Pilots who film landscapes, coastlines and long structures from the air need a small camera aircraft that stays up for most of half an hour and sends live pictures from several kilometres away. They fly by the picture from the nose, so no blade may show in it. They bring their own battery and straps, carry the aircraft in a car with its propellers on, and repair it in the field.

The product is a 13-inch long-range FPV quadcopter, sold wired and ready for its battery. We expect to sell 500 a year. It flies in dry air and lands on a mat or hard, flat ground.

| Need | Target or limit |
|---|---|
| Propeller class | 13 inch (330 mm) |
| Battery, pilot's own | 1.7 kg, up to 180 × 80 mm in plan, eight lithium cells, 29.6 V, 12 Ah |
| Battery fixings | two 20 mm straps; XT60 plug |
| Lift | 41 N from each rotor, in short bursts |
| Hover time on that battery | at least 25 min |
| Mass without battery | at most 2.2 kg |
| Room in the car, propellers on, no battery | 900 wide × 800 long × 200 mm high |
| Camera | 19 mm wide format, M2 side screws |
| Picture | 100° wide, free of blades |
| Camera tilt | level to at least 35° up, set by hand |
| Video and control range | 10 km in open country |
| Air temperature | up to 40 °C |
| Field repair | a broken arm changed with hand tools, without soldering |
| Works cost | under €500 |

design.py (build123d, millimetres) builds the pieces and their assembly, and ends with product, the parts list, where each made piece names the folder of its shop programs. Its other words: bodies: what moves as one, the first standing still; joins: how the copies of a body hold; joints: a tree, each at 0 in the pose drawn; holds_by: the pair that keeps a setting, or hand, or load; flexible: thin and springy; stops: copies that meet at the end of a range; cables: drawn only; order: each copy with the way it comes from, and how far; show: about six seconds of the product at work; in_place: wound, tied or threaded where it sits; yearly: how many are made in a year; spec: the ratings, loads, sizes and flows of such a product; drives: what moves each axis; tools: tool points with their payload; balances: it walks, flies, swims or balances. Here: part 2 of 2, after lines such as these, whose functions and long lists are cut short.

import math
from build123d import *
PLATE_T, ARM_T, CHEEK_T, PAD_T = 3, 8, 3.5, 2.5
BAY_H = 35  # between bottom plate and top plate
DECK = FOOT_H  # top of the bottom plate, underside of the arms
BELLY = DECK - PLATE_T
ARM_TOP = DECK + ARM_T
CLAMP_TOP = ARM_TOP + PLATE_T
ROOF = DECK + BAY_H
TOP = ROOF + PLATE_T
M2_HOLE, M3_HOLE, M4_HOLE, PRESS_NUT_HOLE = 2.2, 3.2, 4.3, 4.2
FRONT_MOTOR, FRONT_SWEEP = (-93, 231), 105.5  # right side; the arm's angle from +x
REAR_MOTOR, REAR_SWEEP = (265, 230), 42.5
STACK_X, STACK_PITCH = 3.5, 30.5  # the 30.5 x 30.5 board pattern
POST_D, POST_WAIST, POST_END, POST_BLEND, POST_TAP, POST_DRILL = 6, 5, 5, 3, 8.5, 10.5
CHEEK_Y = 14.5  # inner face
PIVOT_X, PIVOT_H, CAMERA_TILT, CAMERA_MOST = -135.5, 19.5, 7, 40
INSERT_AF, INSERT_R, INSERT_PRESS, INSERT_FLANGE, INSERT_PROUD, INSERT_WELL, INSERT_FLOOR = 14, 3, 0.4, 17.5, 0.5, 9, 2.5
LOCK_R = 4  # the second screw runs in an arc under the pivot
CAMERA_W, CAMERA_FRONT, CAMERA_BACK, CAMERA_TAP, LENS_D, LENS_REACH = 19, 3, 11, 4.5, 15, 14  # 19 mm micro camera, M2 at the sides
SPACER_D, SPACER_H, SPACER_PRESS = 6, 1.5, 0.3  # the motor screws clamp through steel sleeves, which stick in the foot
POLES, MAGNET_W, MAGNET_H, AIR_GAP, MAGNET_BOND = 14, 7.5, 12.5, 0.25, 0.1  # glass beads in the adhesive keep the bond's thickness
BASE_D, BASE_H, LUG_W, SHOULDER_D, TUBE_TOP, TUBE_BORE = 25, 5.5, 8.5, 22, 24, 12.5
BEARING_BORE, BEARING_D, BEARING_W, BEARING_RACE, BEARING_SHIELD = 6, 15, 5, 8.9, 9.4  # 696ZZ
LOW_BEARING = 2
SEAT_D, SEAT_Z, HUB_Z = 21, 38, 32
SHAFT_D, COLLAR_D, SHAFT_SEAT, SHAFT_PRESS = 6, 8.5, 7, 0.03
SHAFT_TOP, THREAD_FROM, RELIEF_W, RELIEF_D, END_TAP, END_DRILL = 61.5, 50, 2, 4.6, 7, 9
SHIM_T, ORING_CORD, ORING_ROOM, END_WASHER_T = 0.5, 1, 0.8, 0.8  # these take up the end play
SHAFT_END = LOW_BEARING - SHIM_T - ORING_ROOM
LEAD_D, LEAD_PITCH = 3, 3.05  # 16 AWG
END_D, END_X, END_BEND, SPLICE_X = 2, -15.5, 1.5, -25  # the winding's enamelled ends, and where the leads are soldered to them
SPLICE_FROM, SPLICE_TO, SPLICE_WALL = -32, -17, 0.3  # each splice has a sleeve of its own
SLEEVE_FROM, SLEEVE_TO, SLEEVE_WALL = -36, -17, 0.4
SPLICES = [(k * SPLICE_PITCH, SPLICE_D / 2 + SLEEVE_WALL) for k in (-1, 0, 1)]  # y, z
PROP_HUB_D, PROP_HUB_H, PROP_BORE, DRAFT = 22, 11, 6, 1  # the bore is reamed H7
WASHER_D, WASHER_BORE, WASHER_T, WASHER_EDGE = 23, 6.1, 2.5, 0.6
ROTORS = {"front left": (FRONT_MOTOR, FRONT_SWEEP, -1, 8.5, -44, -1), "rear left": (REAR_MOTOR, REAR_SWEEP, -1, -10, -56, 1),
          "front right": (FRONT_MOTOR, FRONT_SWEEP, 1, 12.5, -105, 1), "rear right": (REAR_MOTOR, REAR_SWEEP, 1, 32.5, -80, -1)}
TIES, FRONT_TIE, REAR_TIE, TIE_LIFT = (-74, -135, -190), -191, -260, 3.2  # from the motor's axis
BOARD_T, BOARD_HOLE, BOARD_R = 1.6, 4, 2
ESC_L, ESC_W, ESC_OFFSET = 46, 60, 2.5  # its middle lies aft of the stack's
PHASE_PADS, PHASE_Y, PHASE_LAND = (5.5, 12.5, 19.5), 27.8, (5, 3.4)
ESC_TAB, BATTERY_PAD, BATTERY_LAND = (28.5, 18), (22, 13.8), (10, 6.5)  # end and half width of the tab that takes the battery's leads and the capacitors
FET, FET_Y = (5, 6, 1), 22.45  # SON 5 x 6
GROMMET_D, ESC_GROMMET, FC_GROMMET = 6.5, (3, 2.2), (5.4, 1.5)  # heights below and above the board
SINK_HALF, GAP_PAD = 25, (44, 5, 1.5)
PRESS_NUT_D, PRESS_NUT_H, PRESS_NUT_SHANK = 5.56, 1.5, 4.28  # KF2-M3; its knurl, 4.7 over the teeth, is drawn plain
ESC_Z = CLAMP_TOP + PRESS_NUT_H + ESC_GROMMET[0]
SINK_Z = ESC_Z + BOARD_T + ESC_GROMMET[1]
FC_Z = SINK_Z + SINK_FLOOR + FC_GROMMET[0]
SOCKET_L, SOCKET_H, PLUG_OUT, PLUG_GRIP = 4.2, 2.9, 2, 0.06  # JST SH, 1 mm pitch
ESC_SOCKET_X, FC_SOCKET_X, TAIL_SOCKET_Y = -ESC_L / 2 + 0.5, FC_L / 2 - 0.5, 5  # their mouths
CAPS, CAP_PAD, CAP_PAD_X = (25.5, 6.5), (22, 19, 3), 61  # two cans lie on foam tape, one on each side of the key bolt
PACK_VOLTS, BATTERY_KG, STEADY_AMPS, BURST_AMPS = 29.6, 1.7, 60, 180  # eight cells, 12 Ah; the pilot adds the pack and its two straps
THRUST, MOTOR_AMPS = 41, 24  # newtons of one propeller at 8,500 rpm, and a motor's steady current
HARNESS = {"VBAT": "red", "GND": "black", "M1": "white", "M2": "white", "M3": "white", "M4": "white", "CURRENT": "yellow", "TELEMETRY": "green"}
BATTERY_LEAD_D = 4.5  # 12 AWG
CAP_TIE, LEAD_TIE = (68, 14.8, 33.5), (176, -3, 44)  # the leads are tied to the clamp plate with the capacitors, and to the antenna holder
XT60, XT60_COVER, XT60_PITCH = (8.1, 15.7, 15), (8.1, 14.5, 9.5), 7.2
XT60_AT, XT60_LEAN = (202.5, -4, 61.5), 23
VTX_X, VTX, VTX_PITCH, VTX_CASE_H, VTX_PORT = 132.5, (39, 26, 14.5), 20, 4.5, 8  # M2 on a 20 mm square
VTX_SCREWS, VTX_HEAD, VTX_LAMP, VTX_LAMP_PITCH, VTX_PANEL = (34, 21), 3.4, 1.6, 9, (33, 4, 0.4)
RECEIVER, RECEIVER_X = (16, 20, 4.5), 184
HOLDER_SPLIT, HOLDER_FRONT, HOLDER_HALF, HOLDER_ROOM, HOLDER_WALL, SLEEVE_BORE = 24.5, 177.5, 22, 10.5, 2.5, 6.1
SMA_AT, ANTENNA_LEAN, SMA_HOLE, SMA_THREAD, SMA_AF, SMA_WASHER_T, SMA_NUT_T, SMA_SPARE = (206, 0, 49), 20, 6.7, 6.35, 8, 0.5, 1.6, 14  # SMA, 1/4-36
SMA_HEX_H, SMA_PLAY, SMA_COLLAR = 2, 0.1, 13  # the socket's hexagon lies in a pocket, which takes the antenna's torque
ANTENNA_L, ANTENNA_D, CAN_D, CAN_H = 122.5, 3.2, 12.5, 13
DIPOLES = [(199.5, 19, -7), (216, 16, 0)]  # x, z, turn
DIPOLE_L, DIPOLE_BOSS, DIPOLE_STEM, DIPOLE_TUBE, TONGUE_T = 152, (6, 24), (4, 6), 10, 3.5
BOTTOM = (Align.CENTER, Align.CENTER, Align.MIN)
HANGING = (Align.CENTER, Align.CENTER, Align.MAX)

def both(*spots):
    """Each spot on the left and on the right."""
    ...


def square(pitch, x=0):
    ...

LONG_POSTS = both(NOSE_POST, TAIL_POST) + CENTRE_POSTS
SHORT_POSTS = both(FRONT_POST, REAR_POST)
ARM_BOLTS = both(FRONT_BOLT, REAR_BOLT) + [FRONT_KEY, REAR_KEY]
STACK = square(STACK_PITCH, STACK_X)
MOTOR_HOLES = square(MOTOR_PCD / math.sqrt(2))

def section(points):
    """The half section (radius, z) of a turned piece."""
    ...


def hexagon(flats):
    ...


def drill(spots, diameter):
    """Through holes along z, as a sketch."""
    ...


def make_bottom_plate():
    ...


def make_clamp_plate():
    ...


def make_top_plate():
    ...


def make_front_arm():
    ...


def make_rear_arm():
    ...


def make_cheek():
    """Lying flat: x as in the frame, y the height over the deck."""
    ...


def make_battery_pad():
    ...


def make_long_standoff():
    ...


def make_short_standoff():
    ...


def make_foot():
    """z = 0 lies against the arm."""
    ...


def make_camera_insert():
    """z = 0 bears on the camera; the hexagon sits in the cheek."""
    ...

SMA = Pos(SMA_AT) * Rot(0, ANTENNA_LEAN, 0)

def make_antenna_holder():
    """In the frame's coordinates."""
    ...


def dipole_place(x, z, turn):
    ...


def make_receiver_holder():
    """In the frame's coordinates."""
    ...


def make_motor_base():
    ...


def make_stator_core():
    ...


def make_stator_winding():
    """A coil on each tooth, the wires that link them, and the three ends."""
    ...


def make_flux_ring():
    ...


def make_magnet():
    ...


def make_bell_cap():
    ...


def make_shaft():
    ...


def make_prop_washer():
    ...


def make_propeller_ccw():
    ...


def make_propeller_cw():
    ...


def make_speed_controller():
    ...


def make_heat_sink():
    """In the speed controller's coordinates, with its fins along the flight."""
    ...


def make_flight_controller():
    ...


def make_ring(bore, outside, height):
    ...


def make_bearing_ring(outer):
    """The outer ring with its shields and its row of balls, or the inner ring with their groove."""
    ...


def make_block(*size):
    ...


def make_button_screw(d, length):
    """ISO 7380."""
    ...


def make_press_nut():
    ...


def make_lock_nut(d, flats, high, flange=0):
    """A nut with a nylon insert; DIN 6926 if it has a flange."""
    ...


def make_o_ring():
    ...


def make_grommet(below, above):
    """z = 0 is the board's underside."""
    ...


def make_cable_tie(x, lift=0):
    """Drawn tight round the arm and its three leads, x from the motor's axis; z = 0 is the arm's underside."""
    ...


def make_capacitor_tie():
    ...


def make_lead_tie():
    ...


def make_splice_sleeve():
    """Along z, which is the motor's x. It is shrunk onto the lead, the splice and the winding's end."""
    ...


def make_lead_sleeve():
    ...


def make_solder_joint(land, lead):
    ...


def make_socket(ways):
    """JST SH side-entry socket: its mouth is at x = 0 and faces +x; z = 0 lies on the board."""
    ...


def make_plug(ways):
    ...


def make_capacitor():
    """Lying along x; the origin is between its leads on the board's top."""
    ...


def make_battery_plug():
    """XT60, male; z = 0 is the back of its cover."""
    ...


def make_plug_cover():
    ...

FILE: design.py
CAMERA_HOLES = [Pos(0, side * CAMERA_W / 2, -below) * Rot(-90 * side, 0, 0) for side in (-1, 1) for below in (0, LOCK_R)]


def make_camera():
    """The origin is on the pivot; it looks along -x."""
    with BuildPart() as camera:
        with BuildSketch(Plane.YZ.offset(-CAMERA_FRONT)):
            RectangleRounded(CAMERA_W, CAMERA_W, 2.5)
        extrude(amount=CAMERA_FRONT + CAMERA_BACK)
        chamfer(camera.edges().group_by(Axis.X)[0], 0.8)
        with Locations(Plane.YZ.offset(-LENS_REACH)):
            Cylinder(LENS_D / 2, 5, align=BOTTOM)
            Cylinder(6, LENS_REACH, align=BOTTOM)  # M12 barrel
            Cone(LENS_D / 2 - 1.2, 2.5, 1.2, align=BOTTOM, mode=Mode.SUBTRACT)
        with Locations((4.2 - LENS_REACH, 0, 0)):  # the front lens
            Sphere(3.9)
        with Locations((CAMERA_BACK, 0, 5)):  # its plug
            Box(3, 7, 3.2, align=(Align.MIN, Align.CENTER, Align.CENTER))
        with Locations(*CAMERA_HOLES):
            Cylinder(1, CAMERA_TAP, align=HANGING, mode=Mode.SUBTRACT)  # M2
    return camera.part


def make_transmitter_case():
    with BuildPart() as case:
        with BuildSketch():
            RectangleRounded(*VTX[:2], 1.5)
        extrude(amount=VTX_CASE_H)
        extrude(drill(square(VTX_PITCH), 2), VTX_CASE_H - 0.5, mode=Mode.SUBTRACT)  # M2
        with Locations(Plane.XZ.offset(VTX[1] / 2)), Locations((2, VTX_CASE_H / 2)), GridLocations(VTX_LAMP_PITCH, 0, 3, 1):
            Cylinder(VTX_LAMP / 2, 1, mode=Mode.SUBTRACT)  # its lamps' windows
    return case.part


def make_transmitter_board():
    with BuildPart() as board:
        with BuildSketch(Plane.XY.offset(VTX_CASE_H)):
            RectangleRounded(*VTX[:2], 1.5)
        extrude(amount=2)
    return board.part


def make_transmitter_sink():
    """Finned cover with its fan."""
    low, fan = VTX_CASE_H + 2, 20
    with BuildPart() as sink:
        with BuildSketch(Plane.XY.offset(low)):
            RectangleRounded(*VTX[:2], 1.5)
        extrude(amount=VTX[2] - low)
        chamfer(sink.edges().group_by(Axis.Z)[-1], 0.5)
        with BuildSketch(Plane.XY.offset(VTX[2])):
            with GridLocations(0, 3.2, 1, 7):
                Rectangle(VTX[0], 1.6)
            Circle(fan / 2 + 1, mode=Mode.SUBTRACT)
            Circle(fan / 2)
            with GridLocations(*VTX_SCREWS, 2, 2):
                Rectangle(VTX[0] - VTX_SCREWS[0], VTX[1] - VTX_SCREWS[1], mode=Mode.SUBTRACT)
        extrude(amount=-5, mode=Mode.SUBTRACT)
        with Locations((0, 0, VTX[2])), GridLocations(*VTX_SCREWS, 2, 2):  # the heads of its own screws
            Cone(VTX_HEAD / 2, VTX_HEAD / 2 - 0.5, 0.8, align=BOTTOM)
        with BuildSketch(Plane.XY.offset(VTX[2])), GridLocations(*VTX_SCREWS, 2, 2):
            RegularPolygon(0.65, 6, major_radius=False)
        extrude(amount=1, mode=Mode.SUBTRACT)
        with Locations((0, 0, (low + VTX[2]) / 2)), GridLocations(0, VTX[1], 1, 2):
            Box(VTX_PANEL[0], 2 * VTX_PANEL[2], VTX_PANEL[1], mode=Mode.SUBTRACT)
        with Locations((0, 0, VTX[2] - 5)):
            Cylinder(4, 4.6, align=BOTTOM)
        with BuildSketch(Plane.XY.offset(VTX[2] - 5)):
            with PolarLocations(6.4, 7):
                Rectangle(6.4, 1, rotation=35)
        extrude(amount=4)
        with Locations((1 - VTX[0] / 2, 0, VTX_PORT)):
            Box(6, 7, 2.6)  # its plug
        with Locations(Pos(VTX[0] / 2, 0, VTX_PORT) * Rot(0, 90, 0)):
            Cylinder(1.2, 3, align=HANGING, mode=Mode.SUBTRACT)  # MMCX socket
    return sink.part


def make_coax_plug():
    """MMCX, right angle; the origin is on the transmitter's end face."""
    with BuildPart() as plug:
        with Locations(Plane.YZ):
            Cylinder(1.6, 2, align=BOTTOM)
            Cylinder(1.2, 3, align=HANGING)
        with Locations((3.2, 0, 0)):
            Box(3.6, 3.6, 3.6)
            Cylinder(1.3, 4.5, align=BOTTOM)
    return plug.part


def make_antenna_socket():
    """SMA bulkhead; z = 0 is the holder's face."""
    with BuildPart() as socket:
        extrude(Pos(0, 0, -HOLDER_WALL) * hexagon(SMA_AF), -SMA_HEX_H)
        with Locations((0, 0, -HOLDER_WALL)):
            Cylinder(SMA_THREAD / 2, HOLDER_WALL + 7, align=BOTTOM)
            Cylinder(1.8, 6, align=HANGING)
    return socket.part


def make_socket_nut():
    with BuildPart() as nut:
        extrude(hexagon(SMA_AF), SMA_NUT_T)
        Cylinder(SMA_THREAD / 2, SMA_NUT_T, align=BOTTOM, mode=Mode.SUBTRACT)
    return nut.part


def make_antenna_plug():
    with BuildPart() as plug:
        extrude(Pos(0, 0, 2.5) * hexagon(SMA_AF), 7)
        Cylinder(SMA_THREAD / 2, 7, align=BOTTOM, mode=Mode.SUBTRACT)
        with Locations((0, 0, 9.5)):
            Cylinder(2.6, 3.5, align=BOTTOM)
    return plug.part


def make_video_antenna():
    can = ANTENNA_L - CAN_H
    with BuildPart() as antenna:
        revolve(section([(0, 13), (2.3, 13), (2.3, 24), (ANTENNA_D / 2, 27), (ANTENNA_D / 2, can - 3), (2.4, can), (CAN_D / 2, can), (CAN_D / 2, ANTENNA_L), (0, ANTENNA_L)]), Axis.Z)
        fillet(antenna.edges().filter_by(GeomType.CIRCLE).group_by(SortBy.RADIUS)[-1], 1)
    return antenna.part


def make_dipole():
    with BuildPart() as dipole:
        Cylinder(0.8, DIPOLE_L)
        Cylinder(DIPOLE_BOSS[0] / 2, DIPOLE_BOSS[1])
        with Locations(Plane.YZ):
            Cylinder(DIPOLE_STEM[0] / 2, DIPOLE_STEM[1], align=HANGING)
        with Locations((0, 0, DIPOLE_L / 2 - 8), (0, 0, 8 - DIPOLE_L / 2)):
            Cylinder(1.3, 16)  # end caps
    return dipole.part


def make_receiver():
    with BuildPart() as receiver:
        Box(*RECEIVER, align=BOTTOM)
        fillet(receiver.edges().filter_by(Axis.X), 1)
    return receiver.part


# ================================================================ places
UNDER = Rot(180, 0, 0)
MOTORS = [Pos(x, side * y, ARM_TOP) * Rot(0, 0, side * sweep) for (x, y), sweep, side, *_ in ROTORS.values()]
BELLS = [Pos(x, side * y, ARM_TOP) * Rot(0, 0, bell) for (x, y), _, side, _, bell, _ in ROTORS.values()]
PROPS = [Pos(x, side * y, ARM_TOP + SEAT_Z) * Rot(0, 0, angle) for (x, y), _, side, angle, *_ in ROTORS.values()]
ARMS = [motor * (Pos(0, 0, -ARM_T) if side > 0 else UNDER) for motor, (_, _, side, *_) in zip(MOTORS, ROTORS.values())]
BEARINGS = [motor * Pos(0, 0, z) for motor in MOTORS for z in (LOW_BEARING, TUBE_TOP - BEARING_W)]
PIVOT = Pos(PIVOT_X, 0, DECK + PIVOT_H)
INSERTS = [PIVOT * Rot(0, CAMERA_MOST / 2, 0) * Pos(0, side * CAMERA_W / 2, 0) * Rot(90, 90 + 90 * side, 0) for side in (-1, 1)]
CAMERA = PIVOT * Rot(0, CAMERA_TILT, 0)
ESC, FC = Pos(STACK_X + ESC_OFFSET, 0, ESC_Z), Pos(STACK_X, 0, FC_Z)
WIDE_SOCKETS = [ESC * Pos(ESC_SOCKET_X, 0, BOARD_T) * Rot(0, 0, 180), FC * Pos(-FC_SOCKET_X, 0, 0) * Rot(0, 180, 0)]
SMALL_SOCKETS = [FC * Pos(-FC_SOCKET_X, 0, BOARD_T) * Rot(0, 0, 180), FC * Pos(FC_SOCKET_X, TAIL_SOCKET_Y, BOARD_T)]  # camera and receiver: both have 5 V on pin 1 and ground on pin 2
VTX_SOCKET = FC * Pos(FC_SOCKET_X, -TAIL_SOCKET_Y, BOARD_T)  # 12 V: six ways, so that it can't be mixed up with them
FETS = [ESC * Pos(end * x, side * FET_Y, BOARD_T) for side in (-1, 1) for end in (-1, 1) for x in PHASE_PADS]
PADS = [ESC * Pos(end * x, side * PHASE_Y, BOARD_T) for side in (-1, 1) for end in (-1, 1) for x in PHASE_PADS]
TRANSMITTER = Pos(VTX_X, 0, DECK)
COAX_PLUG = TRANSMITTER * Pos(VTX[0] / 2, 0, VTX_PORT)
PLUG = Pos(XT60_AT) * Rot(0, XT60_LEAN, 0)

if __name__ == "__main__":
    front_arm, rear_arm, cheek, long_post, short_post = make_front_arm(), make_rear_arm(), make_cheek(), make_long_standoff(), make_short_standoff()
    foot, insert, base, core, winding = make_foot(), make_camera_insert(), make_motor_base(), make_stator_core(), make_stator_winding()
    ring, magnet, cap, shaft, washer = make_flux_ring(), make_magnet(), make_bell_cap(), make_shaft(), make_prop_washer()
    prop_cw, prop_ccw, prop_nut, stack_nut, press_nut = make_propeller_cw(), make_propeller_ccw(), make_lock_nut(6, 10, 9.1, 14.2), make_lock_nut(3, 5.5, 4), make_press_nut()
    outer_ring, inner_ring = make_bearing_ring(outer=True), make_bearing_ring(outer=False)
    shim, o_ring, end_washer, spacer = make_ring(SHAFT_D, COLLAR_D, SHIM_T), make_o_ring(), make_ring(M3_HOLE, 9, END_WASHER_T), make_ring(M4_HOLE, SPACER_D, SPACER_H)
    m2x6, m3x6, m3x10, m3x16, m3x20, m3x25, m4x14 = (make_button_screw(*size) for size in ((2, 6), (3, 6), (3, 10), (3, 16), (3, 20), (3, 25), (4, 14)))
    outer_tie, middle_tie, inner_tie = map(make_cable_tie, TIES)
    front_tie, rear_tie = make_cable_tie(FRONT_TIE, TIE_LIFT), make_cable_tie(REAR_TIE, TIE_LIFT)
    sleeve, dipole, low_grommet, high_grommet = make_lead_sleeve(), make_dipole(), make_grommet(*ESC_GROMMET), make_grommet(*FC_GROMMET)
    solder, battery_solder = make_solder_joint(PHASE_LAND, LEAD_D), make_solder_joint(BATTERY_LAND, BATTERY_LEAD_D)
    splice_sleeve, transistor, gap_pad, capacitor = make_splice_sleeve(), make_block(*FET), make_block(*GAP_PAD), make_capacitor()
    wide_socket, wide_plug, small_socket, small_plug = make_socket(8), make_plug(8), make_socket(4), make_plug(4)

    assembly = Compound(children=[
        Pos(0, 0, BELLY) * make_bottom_plate(),  # Bottom plate-1
        *[place * front_arm for place in ARMS[0::2]],  # Front arm
        *[place * rear_arm for place in ARMS[1::2]],  # Rear arm
        Pos(0, 0, ARM_TOP) * make_clamp_plate(),  # Clamp plate-1
        *[Pos(x, y, CLAMP_TOP) * press_nut for x, y in ARM_BOLTS + STACK],  # Press nut
        *[Pos(x, y, BELLY) * UNDER * m3x16 for x, y in ARM_BOLTS],  # Arm bolt
        *[Pos(x, y, BELLY) * UNDER * m3x20 for x, y in SHORT_POSTS],  # Standoff bolt
        *[Pos(x, y, CLAMP_TOP) * short_post for x, y in SHORT_POSTS],  # Short standoff
        *[Pos(x, y, DECK) * long_post for x, y in LONG_POSTS],  # Long standoff
        *[Pos(x, y, BELLY) * UNDER * m3x10 for x, y in LONG_POSTS],  # Plate screw
        *[Pos(x, y, TOP) * m3x10 for x, y in LONG_POSTS + SHORT_POSTS],  # Plate screw
        Pos(0, 0, ROOF) * make_top_plate(),  # Top plate-1
        Pos(0, 0, TOP) * make_battery_pad(),  # Battery pad-1
        *[Pos(0, y, DECK) * Rot(90, 0, 0) * cheek for y in (-CHEEK_Y, CHEEK_Y + CHEEK_T)],  # Camera cheek
        *[place * insert for place in INSERTS],  # Camera insert
        CAMERA * make_camera(),  # Camera-1
        *[CAMERA * hole * Pos(0, 0, INSERT_FLOOR) * m2x6 for hole in CAMERA_HOLES],  # Camera screw
        *[motor * Pos(0, 0, -ARM_T) * foot for motor in MOTORS],  # Foot
        *[motor * Pos(x, y, -ARM_T - SPACER_H) * spacer for motor in MOTORS for x, y in MOTOR_HOLES],  # Foot spacer
        *[motor * Pos(x, y, -ARM_T - SPACER_H) * UNDER * m4x14 for motor in MOTORS for x, y in MOTOR_HOLES],  # Motor screw
        *[motor * base for motor in MOTORS],  # Motor base
        *[motor * core for motor in MOTORS],  # Stator core
        *[motor * winding for motor in MOTORS],  # Stator winding
        *[motor * Pos(0, y, z) * Rot(0, 90, 0) * splice_sleeve for motor in MOTORS for y, z in SPLICES],  # Splice sleeve
        *[motor * sleeve for motor in MOTORS],  # Lead sleeve
        *[place * outer_ring for place in BEARINGS],  # Bearing outer ring
        *[place * inner_ring for place in BEARINGS],  # Bearing inner ring
        *[bell * shaft for bell in BELLS],  # Motor shaft
        *[bell * cap for bell in BELLS],  # Bell cap
        *[bell * ring for bell in BELLS],  # Flux ring
        *[bell * Rot(0, 0, k * 360 / POLES) * magnet for bell in BELLS for k in range(POLES)],  # Magnet
        *[bell * Pos(0, 0, LOW_BEARING - SHIM_T) * shim for bell in BELLS],  # Shaft shim
        *[bell * Pos(0, 0, SHAFT_END + ORING_ROOM / 2) * o_ring for bell in BELLS],  # Shaft O-ring
        *[bell * Pos(0, 0, SHAFT_END - END_WASHER_T) * end_washer for bell in BELLS],  # Shaft washer
        *[bell * Pos(0, 0, SHAFT_END - END_WASHER_T) * UNDER * m3x6 for bell in BELLS],  # Shaft screw
        *[PROPS[k] * prop_cw for k in (0, 3)],  # Propeller CW
        *[PROPS[k] * prop_ccw for k in (1, 2)],  # Propeller CCW
        *[place * Pos(0, 0, PROP_HUB_H) * washer for place in PROPS],  # Propeller washer
        *[place * Pos(0, 0, PROP_HUB_H + WASHER_T) * prop_nut for place in PROPS],  # Propeller nut
        *[motor * Pos(TIES[0], 0, -ARM_T) * outer_tie for motor in MOTORS],  # Outer cable tie
        *[motor * Pos(TIES[1], 0, -ARM_T) * middle_tie for motor in MOTORS],  # Middle cable tie
        *[motor * Pos(TIES[2], 0, -ARM_T) * inner_tie for motor in MOTORS[1::2]],  # Inner cable tie
        *[motor * Pos(FRONT_TIE, 0, -ARM_T) * front_tie for motor in MOTORS[0::2]],  # Front root cable tie
        *[motor * Pos(REAR_TIE, 0, -ARM_T) * rear_tie for motor in MOTORS[1::2]],  # Rear root cable tie
        *[Pos(x, y, ARM_TOP) * UNDER * m3x25 for x, y in STACK],  # Stack screw
        ESC * make_speed_controller(),  # Speed controller-1
        *[Pos(x, y, ESC_Z) * low_grommet for x, y in STACK],  # Short grommet
        *[pad * solder for pad in PADS],  # Solder joint
        *[place * transistor for place in FETS],  # Transistor
        *[Pos(ESC.position.X, y, SINK_Z - GAP_PAD[2]) * gap_pad for y in (-FET_Y, FET_Y)],  # Thermal pad
        Pos(ESC.position.X, 0, SINK_Z) * make_heat_sink(),  # Heat sink-1
        *[ESC * Pos(x, y, BOARD_T) * capacitor for x, y in both(CAPS)],  # Capacitor
        Pos(CAP_PAD_X, 0, CLAMP_TOP) * make_block(*CAP_PAD),  # Capacitor pad-1
        *[ESC * Pos(x, y, BOARD_T) * battery_solder for x, y in both(BATTERY_PAD)],  # Battery solder joint
        Pos(CAP_TIE[0], 0, 0) * make_capacitor_tie(),  # Capacitor tie-1
        Pos(LEAD_TIE[0], 0, 0) * make_lead_tie(),  # Battery lead tie-1
        FC * make_flight_controller(),  # Flight controller-1
        *[Pos(x, y, FC_Z) * high_grommet for x, y in STACK],  # Tall grommet
        *[Pos(x, y, FC_Z + BOARD_T + FC_GROMMET[1]) * stack_nut for x, y in STACK],  # Stack nut
        *[place * wide_socket for place in WIDE_SOCKETS],  # Harness socket
        *[place * wide_plug for place in WIDE_SOCKETS],  # Harness plug
        *[place * small_socket for place in SMALL_SOCKETS],  # Signal socket
        *[place * small_plug for place in SMALL_SOCKETS],  # Signal plug
        VTX_SOCKET * make_socket(6),  # Transmitter socket-1
        VTX_SOCKET * make_plug(6),  # Transmitter plug-1
        PLUG * make_battery_plug(),  # Battery plug-1
        PLUG * make_plug_cover(),  # Battery plug cover-1
        TRANSMITTER * make_transmitter_case(),  # Transmitter case-1
        TRANSMITTER * make_transmitter_board(),  # Transmitter board-1
        TRANSMITTER * make_transmitter_sink(),  # Transmitter heat sink-1
        *[Pos(x, y, BELLY) * UNDER * m2x6 for x, y in square(VTX_PITCH, VTX_X)],  # Transmitter screw
        COAX_PLUG * make_coax_plug(),  # Coax plug-1
        Location() * make_receiver_holder(),  # Receiver holder-1
        Pos(RECEIVER_X, 0, DECK + 1.5) * make_receiver(),  # Receiver-1
        *[dipole_place(*where) * dipole for where in DIPOLES],  # Receiver antenna
        Location() * make_antenna_holder(),  # Antenna holder-1
        SMA * make_antenna_socket(),  # Antenna socket-1
        SMA * make_ring(SMA_HOLE, 10, SMA_WASHER_T),  # Antenna socket washer-1
        SMA * Pos(0, 0, SMA_WASHER_T) * make_socket_nut(),  # Antenna socket nut-1
        SMA * make_antenna_plug(),  # Video antenna plug-1
        SMA * make_video_antenna(),  # Video antenna-1
    ])


# ================================================================ wiring
def curve(points, steps):
    """Even steps along a smooth line through the points."""
    line = Edge.make_spline([Vector(p) for p in points])
    return [line.position_at(k / steps) for k in range(steps + 1)]


def cable(d, colour, points, on_camera=0):
    """The first on_camera points move with the camera."""
    points = [Vector(p) for p in points]
    legs = [b - a for a, b in zip(points, points[1:])]
    ways = [legs[0], *(a.normalized() * b.length + b.normalized() * a.length for a, b in zip(legs, legs[1:])), legs[-1]]
    return {"d": d, "finish": f"{colour} silicone",
            "through": [["camera" if k < on_camera else "frame", [round(v, 2) for v in p], [round(v, 3) for v in way.normalized()]] for k, (p, way) in enumerate(zip(points, ways))]}


def twisted(colours, points, steps, on_camera=0):
    """28 AWG wires laid round each other, a quarter turn a step."""
    middle, cables = curve(points, steps), []
    for k, colour in enumerate(colours):
        wire = []
        for n, spot in enumerate(middle):
            along = (middle[min(n + 1, steps)] - middle[max(n - 1, 0)]).normalized()
            across, turn = along.cross(Vector(0, 0, 1)).normalized(), n * math.pi / 2 + 2 * math.pi * k / len(colours)
            wire.append(spot + (across * math.cos(turn) + across.cross(along) * math.sin(turn)) * (0.5 / math.sin(math.pi / len(colours))))
        cables.append(cable(1, colour, wire, on_camera))
    return cables


def at(place, *spot):
    return (place * Pos(*spot)).position


# Arches of the right side's phase leads, from the root tie to the pad: place across the arm, points, pad
FRONT_ARCHES = [(-1, [(-36.3, 39.5, 26.1), (-30, 32, 29.3), (-22, 28.5, 30.3)], -PHASE_PADS[2]),
                (0, [(-39.8, 39, 26.7), (-35, 32, 32.7), (-26, 28.5, 36.8), (-16, 27.8, 35.7)], -PHASE_PADS[1]),
                (1, [(-43, 38.5, 27.1), (-39, 31.5, 34.5), (-29, 28, 40.5), (-17, 27.5, 40.7), (-8, 27.8, 36.5)], -PHASE_PADS[0])]
REAR_ARCHES = [(1, [(64, 49, 24.5), (57, 39.5, 27), (48, 32.5, 29.3), (37, 29.6, 30)], PHASE_PADS[2]),
               (0, [(66.5, 46.5, 25.5), (60, 37, 30), (50, 31, 33.8), (37, 29.3, 35.3), (27, 28.2, 34.3)], PHASE_PADS[1]),
               (-1, [(69, 44, 26.5), (63, 35, 32.5), (52, 30, 37.5), (37, 29.3, 39), (23, 28, 37)], PHASE_PADS[0])]


def phase_leads(motor, ties, arches):
    low = LEAD_D / 2 + 0.1
    along = [(SLEEVE_FROM - 14, low), *[(x, low) for x in ties[:-1]], (ties[-1] + 38, low + 0.2), (ties[-1] + 10, low + TIE_LIFT), (ties[-1], low + TIE_LIFT)]
    for k, arch, pad in arches:
        sleeved = [at(motor, x, *SPLICES[k + 1]) for x in (SPLICE_X, SPLICE_FROM, SLEEVE_FROM)]
        right = [*sleeved, *(at(motor, x, k * LEAD_PITCH, z) for x, z in along), *map(Vector, arch), at(ESC, pad, PHASE_Y, BOARD_T + 1.8)]
        for side in (-1, 1):
            yield cable(LEAD_D, "black", [(p.X, side * p.Y, p.Z) for p in right])


def battery_lead(colour, side, bay, tail):
    pin, pad = side * XT60_PITCH / 2, at(ESC, BATTERY_PAD[0], side * BATTERY_PAD[1], BOARD_T + BATTERY_LEAD_D / 2)
    beside, anchored = [(x, side * y, z) for x, y, z in ((36, 15.2, 30.8), (48, 15.2, 31.8), CAP_TIE, (80, 14.2, 35))], Vector(LEAD_TIE) + (0, side * BATTERY_LEAD_D / 2, 0)
    return cable(BATTERY_LEAD_D, colour, [pad, *beside, *bay, anchored, *tail, at(PLUG, 0, pin, 0), at(PLUG, 0, pin, XT60_COVER[2])])


def plug_back(socket, pin=0, out=0):
    return at(socket, PLUG_OUT + out, pin, SOCKET_H / 2 + 0.1)


def harness_wire(colour, pin):
    low, high = plug_back(WIDE_SOCKETS[0], -pin), plug_back(WIDE_SOCKETS[1], pin)
    middle, r = Vector(low.X - 3, pin, (low.Z + high.Z) / 2), (high.Z - low.Z) / 2
    wire = cable(0.8, colour, [low, middle - (0, 0, r), middle - (r, 0, 0), middle + (0, 0, r), high])
    for point, way in zip(wire["through"], ([-1, 0, 0], [-1, 0, 0], [0, 0, 1], [1, 0, 0], [1, 0, 0])):
        point[2] = way
    return wire

# Rails and what hangs on them:
#   VBAT, 22 to 34 V from a 6S to 8S pack (not part of the product), 18 A in a hover, 60 A at the motors' rating and 180 A for seconds:
#     XT60, two 12 AWG leads, the speed controller's pads, shunts and surge diode, two 1000 uF cans and a bank of ceramics along the bridges.
#     The motors' supply has no fuse, as a blown one would drop the aircraft. The four controllers read the shunts instead, and cut the throttle back:
#     to 180 A at once, to the plug's 60 A within 2 s, and further when their own temperature passes 110 C
#   four motors, 24 A steady and 50 A peak each, which the pack gives for the bridge's duty of 0.63 and 0.9: a three-phase bridge of the speed controller
#     under its heat sink, three 16 AWG leads; the rotor's place is read from the idle phase, and the bridge brakes
#   10 V, 0.1 A for the gate drivers and 3.3 V, 0.1 A for their controllers: regulators on the speed controller
#   VBAT, 0.7 A behind a 1.5 A fuse, ground, four throttle signals, current and telemetry: eight-wire harness to the flight controller
#   12 V, 0.9 A from the flight controller: transmitter and its fan, with video and control, four twisted wires; coaxial lead to the SMA socket
#   5 V, 0.5 A from the flight controller: camera (three twisted wires) and receiver (four twisted wires, a coaxial lead to each dipole);
#     pads for a satellite receiver with compass and for a buzzer, which the pilot may add
#   3.3 V, 0.2 A on the flight controller: processor, gyro, barometer and video overlay
#   Both boards take their firmware through test pads, the flight controller also by USB, through a TVS array
#   There is no stop button: the radio disarms the motors, a lost link stops them (with a satellite receiver it flies home first), and the plug isolates
CABLES = [
    *phase_leads(MOTORS[2], (*TIES[:2], FRONT_TIE), FRONT_ARCHES),
    *phase_leads(MOTORS[3], (*TIES, REAR_TIE), REAR_ARCHES),
    battery_lead("red", -1, [(100, -10, 37.1), (135, -9, 40.2), (160, -6.8, 41.3)], [(186, -5.8, 48), (196.5, -7.2, 54)]),
    battery_lead("black", 1, [(100, 9.5, 37.5), (135, 4.5, 40.5), (160, 0, 41.3)], [(186, -0.6, 48), (196.5, -0.4, 54)]),
    *[harness_wire(colour, k - 3.5) for k, colour in enumerate(HARNESS.values())],
    *twisted(("red", "yellow", "black"), [at(CAMERA, CAMERA_BACK + 3, 0, 5), (-108, -2, 31), (-95, -4.5, 25.5), (-85.5, -5.5, 20.5), (-75, -6, 17.5), (-65, -5, 20.5), (-56, -3, 26.5), (-42, -1, 35.5),
                                          plug_back(SMALL_SOCKETS[0], out=8), plug_back(SMALL_SOCKETS[0])], 32, on_camera=2),
    *twisted(("red", "yellow", "black", "white"), [plug_back(VTX_SOCKET), plug_back(VTX_SOCKET, out=10), (56, -4.5, 41.5), (72, -4.5, 41), (83, -4.8, 35), (90, -4.8, 27), (100, -2.5, 21),
                                                   at(TRANSMITTER, -VTX[0] / 2 - 2, 0, VTX_PORT)], 22),
    *twisted(("red", "black", "white", "green"), [plug_back(SMALL_SOCKETS[1]), plug_back(SMALL_SOCKETS[1], out=10), (56, 4.5, 41.5), (72, 4.5, 41), (90, 4.8, 35), (115, 5, 29), (150, 6, 27.5), (165, 6, 18.5),
                                                  (RECEIVER_X - RECEIVER[0] / 2, 6, DECK + 4)], 28),
    cable(1.3, "black", [at(COAX_PLUG, 3.2, 0, 4.5), at(COAX_PLUG, 3.2, 0, 10), (158.5, 0, 33.5), (166, 0, 35.5), (177, 0, 32), (187, 0, 28.5), (195, 0, 29), at(SMA, 0, 0, -14), at(SMA, 0, 0, -8.5)]),
    cable(1.1, "black", [(RECEIVER_X, 1, 17.5), (189, 1, 18.5), at(dipole_place(*DIPOLES[0]), -DIPOLE_STEM[1], 0, 0)]),
    cable(1.1, "black", [(RECEIVER_X + RECEIVER[0] / 2, 0, 15), (200, 0, 15), at(dipole_place(*DIPOLES[1]), -DIPOLE_STEM[1], 0, 0)]),
]


# ================================================================ product
def copies(name, count, first=1):
    return [f"{name}-{first + k}" for k in range(count)]


def put(what, way=None, travel=40):
    return {"put": [what] if isinstance(what, str) else what, **({"from": way, "travel": travel} if way else {})}


def thread(d, pitch, start, end, male=False):
    return {"male": male, "d": d, "pitch": pitch, "from": list(start), "to": list(end)}


UP, DOWN, FORE, AFT, LEFT, RIGHT = [0, 0, 1], [0, 0, -1], [-1, 0, 0], [1, 0, 0], [0, -1, 0], [0, 1, 0]
ALONG_SMA = list(at(SMA, 0, 0, 1) - SMA.position)
PROP_NAMES = ["Propeller CW-1", "Propeller CCW-1", "Propeller CCW-2", "Propeller CW-2"]
ARM_NAMES = ["Front arm-1", "Rear arm-1", "Front arm-2", "Rear arm-2"]
NUMBERED = list(enumerate(ROTORS, 1))


def rotor_copies(n):
    single = ("Motor shaft", "Bell cap", "Flux ring", "Shaft shim", "Shaft O-ring", "Shaft washer", "Shaft screw", "Propeller washer", "Propeller nut")
    return [*(f"{name}-{n}" for name in single), PROP_NAMES[n - 1], *copies("Magnet", POLES, POLES * (n - 1) + 1), *copies("Bearing inner ring", 2, 2 * n - 1)]


def motor_joins(n):
    return [[f"Stator core-{n}", f"Motor base-{n}", "glue"], [f"Flux ring-{n}", f"Bell cap-{n}", "glue"], [f"Motor shaft-{n}", f"Bell cap-{n}", "press"],
            *([ring, f"Motor base-{n}", "press"] for ring in copies("Bearing outer ring", 2, 2 * n - 1)),
            *([spacer, f"Foot-{n}", "press"] for spacer in copies("Foot spacer", 4, 4 * n - 3)),
            *([magnet, f"Flux ring-{n}", "glue"] for magnet in copies("Magnet", POLES, POLES * (n - 1) + 1))]


def motor_steps(n):
    bearing, four = lambda k: [f"Bearing outer ring-{k}", f"Bearing inner ring-{k}"], lambda name: copies(name, 4, 4 * n - 3)
    inward = list(at(MOTORS[n - 1], -1, 0, 0) - MOTORS[n - 1].position)
    return [{"group": f"bell {n}", "steps": [put(f"Bell cap-{n}"), put(f"Motor shaft-{n}", DOWN), put(f"Flux ring-{n}", DOWN), put(copies("Magnet", POLES, POLES * (n - 1) + 1), DOWN)]},
            {"group": f"motor {n}", "steps": [put(f"Motor base-{n}"), put(bearing(2 * n - 1), DOWN), put(bearing(2 * n), UP),
                                              put([f"Stator core-{n}", f"Stator winding-{n}", *copies("Splice sleeve", 3, 3 * n - 2)], UP), put(f"Lead sleeve-{n}", inward), put(f"@bell {n}", UP),
                                              *(put(f"Shaft {name}-{n}", DOWN) for name in ("shim", "O-ring", "washer", "screw"))]},
            {"group": f"foot {n}", "steps": [put(f"Foot-{n}"), put(four("Foot spacer"), DOWN)]},
            put(f"@motor {n}", UP), put(f"@foot {n}", DOWN), put(four("Motor screw"), DOWN)]


TIE_ARMS = {"Outer cable tie": ARM_NAMES, "Middle cable tie": ARM_NAMES, "Inner cable tie": ARM_NAMES[1::2], "Front root cable tie": ARM_NAMES[0::2], "Rear root cable tie": ARM_NAMES[1::2]}
CARBON = {"material": "phenolic laminate", "finish": "#3c3c40 plastic"}
GLASS_EPOXY = {"material": "FR4", "finish": "#3c3c40 plastic"}
STIFF_CARBON = {"material": "aluminium 6061-T6", "finish": "#3c3c40 paint"}
BLACK = "#232326 plastic"
STATOR = "wound brushless stator 4312, 12 slots, 380 KV, 34 V 50 A, with its leads spliced on and sleeved"
TRANSMITTER_NAME = "5.8 GHz video transmitter 2.5 W with fan, 7 to 36 V, 0.9 A at 12 V"
ANTENNA_NAME = "5.8 GHz circular antenna on a 120 mm stalk, SMA"

product = {
    "name": "13-inch long-range FPV quadcopter",
    "yearly": 500,
    "pieces": {
        "Bottom plate": {"folder": "bottom_plate", **GLASS_EPOXY},
        "Clamp plate": {"folder": "clamp_plate", **STIFF_CARBON},
        "Top plate": {"folder": "top_plate", **GLASS_EPOXY},
        "Front arm": {"folder": "front_arm", **STIFF_CARBON},
        "Rear arm": {"folder": "rear_arm", **STIFF_CARBON},
        "Camera cheek": {"folder": "cheek", **CARBON},
        "Battery pad": {"folder": "battery_pad", "material": "rubber EPDM", "finish": "#38383b rubber"},
        **{f"{kind} standoff": {"folder": f"{kind.lower()}_standoff", "material": "aluminium 6061-T6", "finish": "aluminium",
                                "threads": [thread(3, 0.5, (0, 0, 0), (0, 0, POST_TAP)), thread(3, 0.5, (0, 0, length), (0, 0, length - POST_TAP))]}
           for kind, length in (("Long", BAY_H), ("Short", ROOF - CLAMP_TOP))},
        "Foot": {"folder": "foot", "material": "TPU", "finish": BLACK},
        "Camera insert": {"folder": "camera_insert", "material": "TPU", "finish": BLACK},
        "Antenna holder": {"folder": "antenna_holder", "material": "PA12", "finish": "#343438 plastic"},
        "Receiver holder": {"folder": "receiver_holder", "material": "PA12", "finish": "#343438 plastic"},
        "Motor base": {"folder": "motor_base", "material": "aluminium 6061-T6", "finish": "black anodised"},
        "Bell cap": {"folder": "bell_cap", "material": "aluminium 6061-T6", "finish": "black anodised"},
        "Flux ring": {"folder": "flux_ring", "material": "mild steel S235", "finish": "#2a2a2d paint"},
        "Motor shaft": {"folder": "shaft", "material": "stainless steel 420", "finish": "stainless steel",
                        "threads": [thread(6, 1, (0, 0, THREAD_FROM), (0, 0, SHAFT_TOP), male=True), thread(3, 0.5, (0, 0, SHAFT_END), (0, 0, SHAFT_END + END_TAP))]},
        "Propeller washer": {"folder": "prop_washer", "material": "aluminium 6061-T6", "finish": "black anodised"},
        "Propeller CW": {"folder": "propeller_cw", "material": "PA6-GF30", "finish": "#4a4a50 plastic"},
        "Propeller CCW": {"folder": "propeller_ccw", "material": "PA6-GF30", "finish": "#4a4a50 plastic"},
        "Speed controller": {"folder": "speed_controller", "material": "FR4", "finish": "black plastic"},
        "Heat sink": {"folder": "heat_sink", "material": "aluminium 6061-T6", "finish": "black anodised"},
        "Flight controller": {"folder": "flight_controller", "material": "FR4", "finish": "black plastic"},
        "Stator core": {"bought": STATOR, "material": "electrical steel", "finish": "#3f6b4a paint", "grams": 66},
        "Stator winding": {"bought": STATOR, "material": "copper", "finish": "copper", "grams": 37},
        "Splice sleeve": {"bought": STATOR, "material": "polyolefin", "finish": BLACK, "grams": 0.05},
        "Magnet": {"bought": "arc magnet N42SH, 12.5 x 7.5 x 1.15, nickel plated", "material": "neodymium", "finish": "nickel", "grams": 0.8},
        # Each bearing is drawn as its two rings, with its balls as one bead on the outer
        "Bearing outer ring": {"bought": "BEARING 696"},
        "Bearing inner ring": {"bought": "BEARING 696"},
        "Shaft shim": {"bought": "shim ring 6 x 8.5 x 0.5", "material": "brass", "finish": "brass", "grams": 0.1},
        "Shaft O-ring": {"bought": "ORING 6x1"},
        "Shaft washer": {"bought": "large washer M3, ISO 7093, 3.2 x 9 x 0.8", "material": "steel", "finish": "zinc steel", "grams": 0.4},
        "Shaft screw": {"bought": "ISO7380 M3x6"},
        "Propeller nut": {"bought": "flanged nylon-insert lock nut M6, DIN 6926", "material": "steel", "finish": "blackened steel", "grams": 4, "threads": [thread(6, 1, (0, 0, 0), (0, 0, 9.1))]},
        "Press nut": {"bought": "knurled broaching nut M3 for laminate, KF2-M3", "material": "steel", "finish": "zinc steel", "grams": 0.3,
                      "threads": [thread(3, 0.5, (0, 0, PRESS_NUT_H), (0, 0, -PRESS_NUT_H))]},
        "Arm bolt": {"bought": "ISO7380 M3x16", "finish": "stainless steel"},
        "Standoff bolt": {"bought": "ISO7380 M3x20", "finish": "stainless steel"},
        "Plate screw": {"bought": "ISO7380 M3x10", "finish": "stainless steel"},
        "Stack screw": {"bought": "ISO7380 M3x25", "finish": "stainless steel"},
        "Stack nut": {"bought": "ISO10511 M3"},
        "Foot spacer": {"bought": "spacer sleeve 4.3 x 6 x 1.5", "material": "steel", "finish": "blackened steel", "grams": 0.15},
        "Motor screw": {"bought": "ISO7380 M4x14", "finish": "blackened steel"},
        **{name: {"bought": "button head socket screw M2 x 6 with a thread-lock patch", "material": "steel", "finish": "blackened steel", "grams": 0.2, "threads": [thread(2, 0.4, (0, 0, 0), (0, 0, -6), male=True)]}
           for name in ("Camera screw", "Transmitter screw")},
        **{name: {"bought": "cable tie 2.5 x 100, nylon, 80 N", "material": "pa66", "finish": BLACK, "grams": 0.3, "flexible": True}
           for name in (*TIE_ARMS, "Battery lead tie")},
        "Capacitor tie": {"bought": "cable tie 2.5 x 160, nylon, 80 N", "material": "pa66", "finish": BLACK, "grams": 0.4, "flexible": True},
        "Lead sleeve": {"bought": "heat-shrink sleeve 10 x 19", "material": "polyolefin", "finish": BLACK, "grams": 0.2, "flexible": True},
        "Short grommet": {"bought": "damping grommet M3 x 6.8 for a 4 mm hole", "material": "silicone", "finish": "#d8261c rubber", "grams": 0.2},
        "Tall grommet": {"bought": "damping grommet M3 x 8.5 for a 4 mm hole", "material": "silicone", "finish": "#d8261c rubber", "grams": 0.3},
        # Solder is bought as wire; each joint is listed as a piece
        "Solder joint": {"bought": "solder SAC305, on a 16 AWG lead's end", "material": "tin", "finish": "tin", "grams": 0.3},
        "Battery solder joint": {"bought": "solder SAC305, on a 12 AWG lead's end", "material": "tin", "finish": "tin", "grams": 0.7},
        "Capacitor": {"bought": "low-ESR electrolytic capacitor 1000 uF 50 V, 12.5 x 40", "material": "aluminium", "finish": "#1d2a26 plastic", "grams": 7},
        "Capacitor pad": {"bought": "double-sided foam tape 19 x 3, 22 long", "material": "foam", "finish": "#232326 rubber", "grams": 0.3},
        "Transistor": {"bought": "MOSFET CSD18540Q5B, 60 V 100 A, 1.8 mOhm", "material": "epoxy", "finish": "black plastic", "grams": 0.1},
        "Thermal pad": {"bought": "insulating thermal gap pad 44 x 5 x 1.5, 6 W/mK, adhesive on one face", "material": "acrylic rubber", "finish": "#55565c rubber", "grams": 0.9},
        "Harness socket": {"bought": "JST SH socket, 8 ways, side entry", "material": "pa66", "finish": "#e8e2d0 plastic", "grams": 0.2},
        "Harness plug": {"bought": "JST SH plug, 8 ways", "material": "pa66", "finish": "white plastic", "grams": 0.1},
        "Signal socket": {"bought": "JST SH socket, 4 ways, side entry", "material": "pa66", "finish": "#e8e2d0 plastic", "grams": 0.1},
        "Signal plug": {"bought": "JST SH plug, 4 ways", "material": "pa66", "finish": "white plastic", "grams": 0.1},
        "Transmitter socket": {"bought": "JST SH socket, 6 ways, side entry", "material": "pa66", "finish": "#e8e2d0 plastic", "grams": 0.15},
        "Transmitter plug": {"bought": "JST SH plug, 6 ways", "material": "pa66", "finish": "white plastic", "grams": 0.1},
        "Battery plug": {"bought": "XT60H battery plug, male, with cover, 60 A", "material": "pa66", "finish": "#f5c400 plastic", "grams": 4},
        "Battery plug cover": {"bought": "XT60H battery plug, male, with cover, 60 A", "material": "pa66", "finish": "#77797f plastic", "grams": 1},
        "Camera": {"bought": "starlight FPV camera 19 x 19, 5 V 0.2 A", "material": "ABS", "finish": "#17171a plastic", "grams": 9,
                   "threads": [thread(2, 0.4, hole.position, at(hole, 0, 0, -CAMERA_TAP)) for hole in CAMERA_HOLES]},
        "Transmitter case": {"bought": TRANSMITTER_NAME, "material": "aluminium", "finish": "black anodised", "grams": 8,
                             "threads": [thread(2, 0.4, (x, y, 0), (x, y, VTX_CASE_H - 0.5)) for x, y in square(VTX_PITCH)]},
        "Transmitter board": {"bought": TRANSMITTER_NAME, "material": "FR4", "finish": "#c0304a plastic", "grams": 6},
        "Transmitter heat sink": {"bought": TRANSMITTER_NAME, "material": "aluminium", "finish": "black anodised", "grams": 13},
        "Coax plug": {"bought": "MMCX right-angle plug", "material": "brass", "finish": "gold", "grams": 0.6},
        "Receiver": {"bought": "915 MHz diversity receiver in heat-shrink, 5 V 0.1 A", "material": "FR4", "finish": BLACK, "grams": 3},
        "Receiver antenna": {"bought": "915 MHz T dipole antenna with a soft moulded boss", "material": "TPE", "finish": BLACK, "grams": 3},
        "Antenna socket": {"bought": "SMA bulkhead socket", "material": "brass", "finish": "gold", "grams": 3, "threads": [thread(SMA_THREAD, 0.706, (0, 0, -HOLDER_WALL), (0, 0, 7), male=True)]},
        "Antenna socket washer": {"bought": "toothed lock washer 1/4 inch", "material": "phosphor bronze", "finish": "gold", "grams": 0.2},  # its teeth aren't drawn
        "Antenna socket nut": {"bought": "SMA panel nut 1/4-36", "material": "brass", "finish": "gold", "grams": 0.3, "threads": [thread(SMA_THREAD, 0.706, (0, 0, 0), (0, 0, SMA_NUT_T))]},
        "Video antenna plug": {"bought": ANTENNA_NAME, "material": "brass", "finish": "gold", "grams": 2.5, "threads": [thread(SMA_THREAD, 0.706, (0, 0, 2.5), (0, 0, 7))]},
        "Video antenna": {"bought": ANTENNA_NAME, "material": "ABS", "finish": "#2c2c30 plastic", "grams": 8},
    },
    "bodies": {"frame": ["Bottom plate-1"], **{name: rotor_copies(n) for n, name in NUMBERED}, "camera": ["Camera-1", *copies("Camera screw", 4)]},
    "joins": [
        *([nut, "Clamp plate-1", "press"] for nut in copies("Press nut", len(ARM_BOLTS + STACK))),
        *(join for n, _ in NUMBERED for join in motor_joins(n)),
        *([f"{tie}-{n}", arm_name, "tie"] for tie, arms in TIE_ARMS.items() for n, arm_name in enumerate(arms, 1)),
        *(["Capacitor tie-1", held, "tie"] for held in [*copies("Capacitor", 2), "Clamp plate-1"]), ["Battery lead tie-1", "Antenna holder-1", "tie"],
        *(["Capacitor pad-1", stuck, "glue"] for stuck in [*copies("Capacitor", 2), "Clamp plate-1"]),
        *([pad, "Heat sink-1", "glue"] for pad in copies("Thermal pad", 2)),
        *([cheek, plate, "press"] for cheek in copies("Camera cheek", 2) for plate in ("Bottom plate-1", "Top plate-1")),
        *([f"Camera insert-{n}", f"Camera cheek-{n}", "press"] for n in (1, 2)),
        *([joint, "Speed controller-1", "solder"] for joint in [*copies("Solder joint", len(PADS)), *copies("Battery solder joint", 2), *copies("Capacitor", 2), *copies("Transistor", len(FETS)), "Harness socket-1"]),
        *([socket, "Flight controller-1", "solder"] for socket in ["Harness socket-2", "Transmitter socket-1", *copies("Signal socket", 2)]),
        ["Coax plug-1", "Transmitter heat sink-1", "press"],
        *([f"{kind} plug-{n}", f"{kind} socket-{n}", "press"] for kind, count in (("Harness", 2), ("Signal", 2), ("Transmitter", 1)) for n in range(1, count + 1)),
        *([dipole, "Receiver holder-1", "snap"] for dipole in copies("Receiver antenna", 2)),
        ["Battery pad-1", "Top plate-1", "glue"], ["Receiver-1", "Receiver holder-1", "glue"],  # both by double-sided tape
    ],
    "joints": [
        *({"name": f"{name} rotor", "type": "hinge", "on": "frame", "moves": name, "at": list(MOTORS[n - 1].position), "axis": UP} for n, name in NUMBERED),
        {"name": "camera tilt", "type": "hinge", "on": "frame", "moves": "camera", "at": list(PIVOT.position), "axis": RIGHT, "range": [-CAMERA_TILT, CAMERA_MOST - CAMERA_TILT],
         "holds_by": ["Camera-1", "Camera insert-1"]},
    ],
    "stops": [{"joint": "camera tilt", "at": tilt - CAMERA_TILT, "between": ["Camera screw-2", "Camera insert-1"]} for tilt in (0, CAMERA_MOST)],
    # 380 KV is 0.025 N m an ampere: 24 A steady, 50 A peak; 8,500 rpm under the propeller
    "drives": [{"joint": f"{name} rotor", "by": [f"Stator core-{n}", f"Flux ring-{n}"], "rated": 0.6, "peak": 1.25, "speed": 51000, "brake": False} for n, name in NUMBERED],
    "tools": [{"on": "Battery pad-1", "at": [(FRONT_MOTOR[0] + REAR_MOTOR[0]) / 2, 0, TOP + PAD_T], "payload_kg": BATTERY_KG}],  # no cargo is rated
    "balances": True,
    "cables": CABLES,
    "order": [
        # The bottom plate lies on a fixture that backs the bolts' heads and carries the arms' tips. Each arm drops over its bolt, and butts on its neighbour
        put("Bottom plate-1"), put(copies("Standoff bolt", 4), DOWN), *(put(name, UP) for name in ARM_NAMES),
        {"group": "clamp", "steps": [put("Clamp plate-1"), put(copies("Press nut", len(ARM_BOLTS + STACK)), UP), put(copies("Stack screw", 4), DOWN)]}, put("@clamp", UP),
        put(copies("Short standoff", 4), UP), put(copies("Arm bolt", len(ARM_BOLTS)), DOWN),
        *(step for n, _ in NUMBERED for step in motor_steps(n)),
        {"group": "speed controller", "steps": [put("Speed controller-1"), put(copies("Transistor", len(FETS)), UP), put("Harness socket-1", UP), put(copies("Capacitor", 2), UP),
                                                put(copies("Battery solder joint", 2), UP), put(copies("Short grommet", 4), UP, 10)]},
        put("Capacitor pad-1", UP), put("@speed controller", UP), {"put": ["Capacitor tie-1"], "in_place": "tied"}, put(copies("Solder joint", len(PADS)), UP),
        {"group": "heat sink", "steps": [put("Heat sink-1"), put(copies("Thermal pad", 2), DOWN)]}, put("@heat sink", UP),
        {"put": [f"{tie}-{n}" for tie, arms in TIE_ARMS.items() for n in range(1, len(arms) + 1)], "in_place": "tied"},
        {"group": "flight controller", "steps": [put("Flight controller-1"), put("Harness socket-2", DOWN), put(["Transmitter socket-1", *copies("Signal socket", 2)], UP), put(copies("Tall grommet", 4), DOWN, 12)]},
        put("@flight controller", UP), put(copies("Stack nut", 4), UP), put([*copies("Harness plug", 2), "Signal plug-1"], FORE, 10), put(["Transmitter plug-1", "Signal plug-2"], AFT, 10),
        *({"group": f"cheek {n}", "steps": [put(f"Camera cheek-{n}"), put(f"Camera insert-{n}", way)]} for n, way in ((1, RIGHT), (2, LEFT))),
        {"group": "nose", "steps": [put("Camera-1"), put("@cheek 1", LEFT), put(copies("Camera screw", 2), LEFT), put("@cheek 2", RIGHT), put(copies("Camera screw", 2, 3), RIGHT)]}, put("@nose", UP),
        put(copies("Long standoff", len(LONG_POSTS)), UP), put(copies("Plate screw", len(LONG_POSTS)), DOWN),
        put(["Transmitter case-1", "Transmitter board-1", "Transmitter heat sink-1"], UP), put(copies("Transmitter screw", 4), DOWN), put("Coax plug-1", AFT, 10),
        {"group": "receiver", "steps": [put("Receiver holder-1"), put("Receiver-1", UP), put("Receiver antenna-2", UP), put("Receiver antenna-1", UP)]}, put("@receiver", UP),
        {"group": "antenna holder", "steps": [put("Antenna holder-1"), put("Antenna socket-1", [-v for v in ALONG_SMA]), put("Antenna socket washer-1", ALONG_SMA), put("Antenna socket nut-1", ALONG_SMA)]},
        put("@antenna holder", UP), put(["Video antenna plug-1", "Video antenna-1"], ALONG_SMA),
        put(["Battery plug-1", "Battery plug cover-1"], LEFT),  # it has hung on its leads since they were soldered, and is only bent into place here
        {"put": ["Battery lead tie-1"], "in_place": "tied"},
        put("Top plate-1", UP), put(copies("Plate screw", len(LONG_POSTS + SHORT_POSTS), len(LONG_POSTS) + 1), UP), put("Battery pad-1", UP),
        put(PROP_NAMES, UP), put(copies("Propeller washer", 4), UP), put(copies("Propeller nut", 4), UP),
    ],
    "show": [
        {"move": {"camera tilt": 23}, "seconds": 1},
        {"move": {f"{name} rotor": 360 * way for name, (*_, way) in ROTORS.items()}, "seconds": 1.5},
        {"move": {f"{name} rotor": 2520 * way for name, (*_, way) in ROTORS.items()}, "seconds": 3, "steady": True},
        {"move": {"camera tilt": 0}, "seconds": 0.8},
    ],
    "spec": {"grams": 2020,
             "volts": PACK_VOLTS,
             "loads": [{"on": arm_name, "newtons": THRUST, "way": UP, "at": list(motor.position)} for arm_name, motor in zip(ARM_NAMES, MOTORS)]},
}
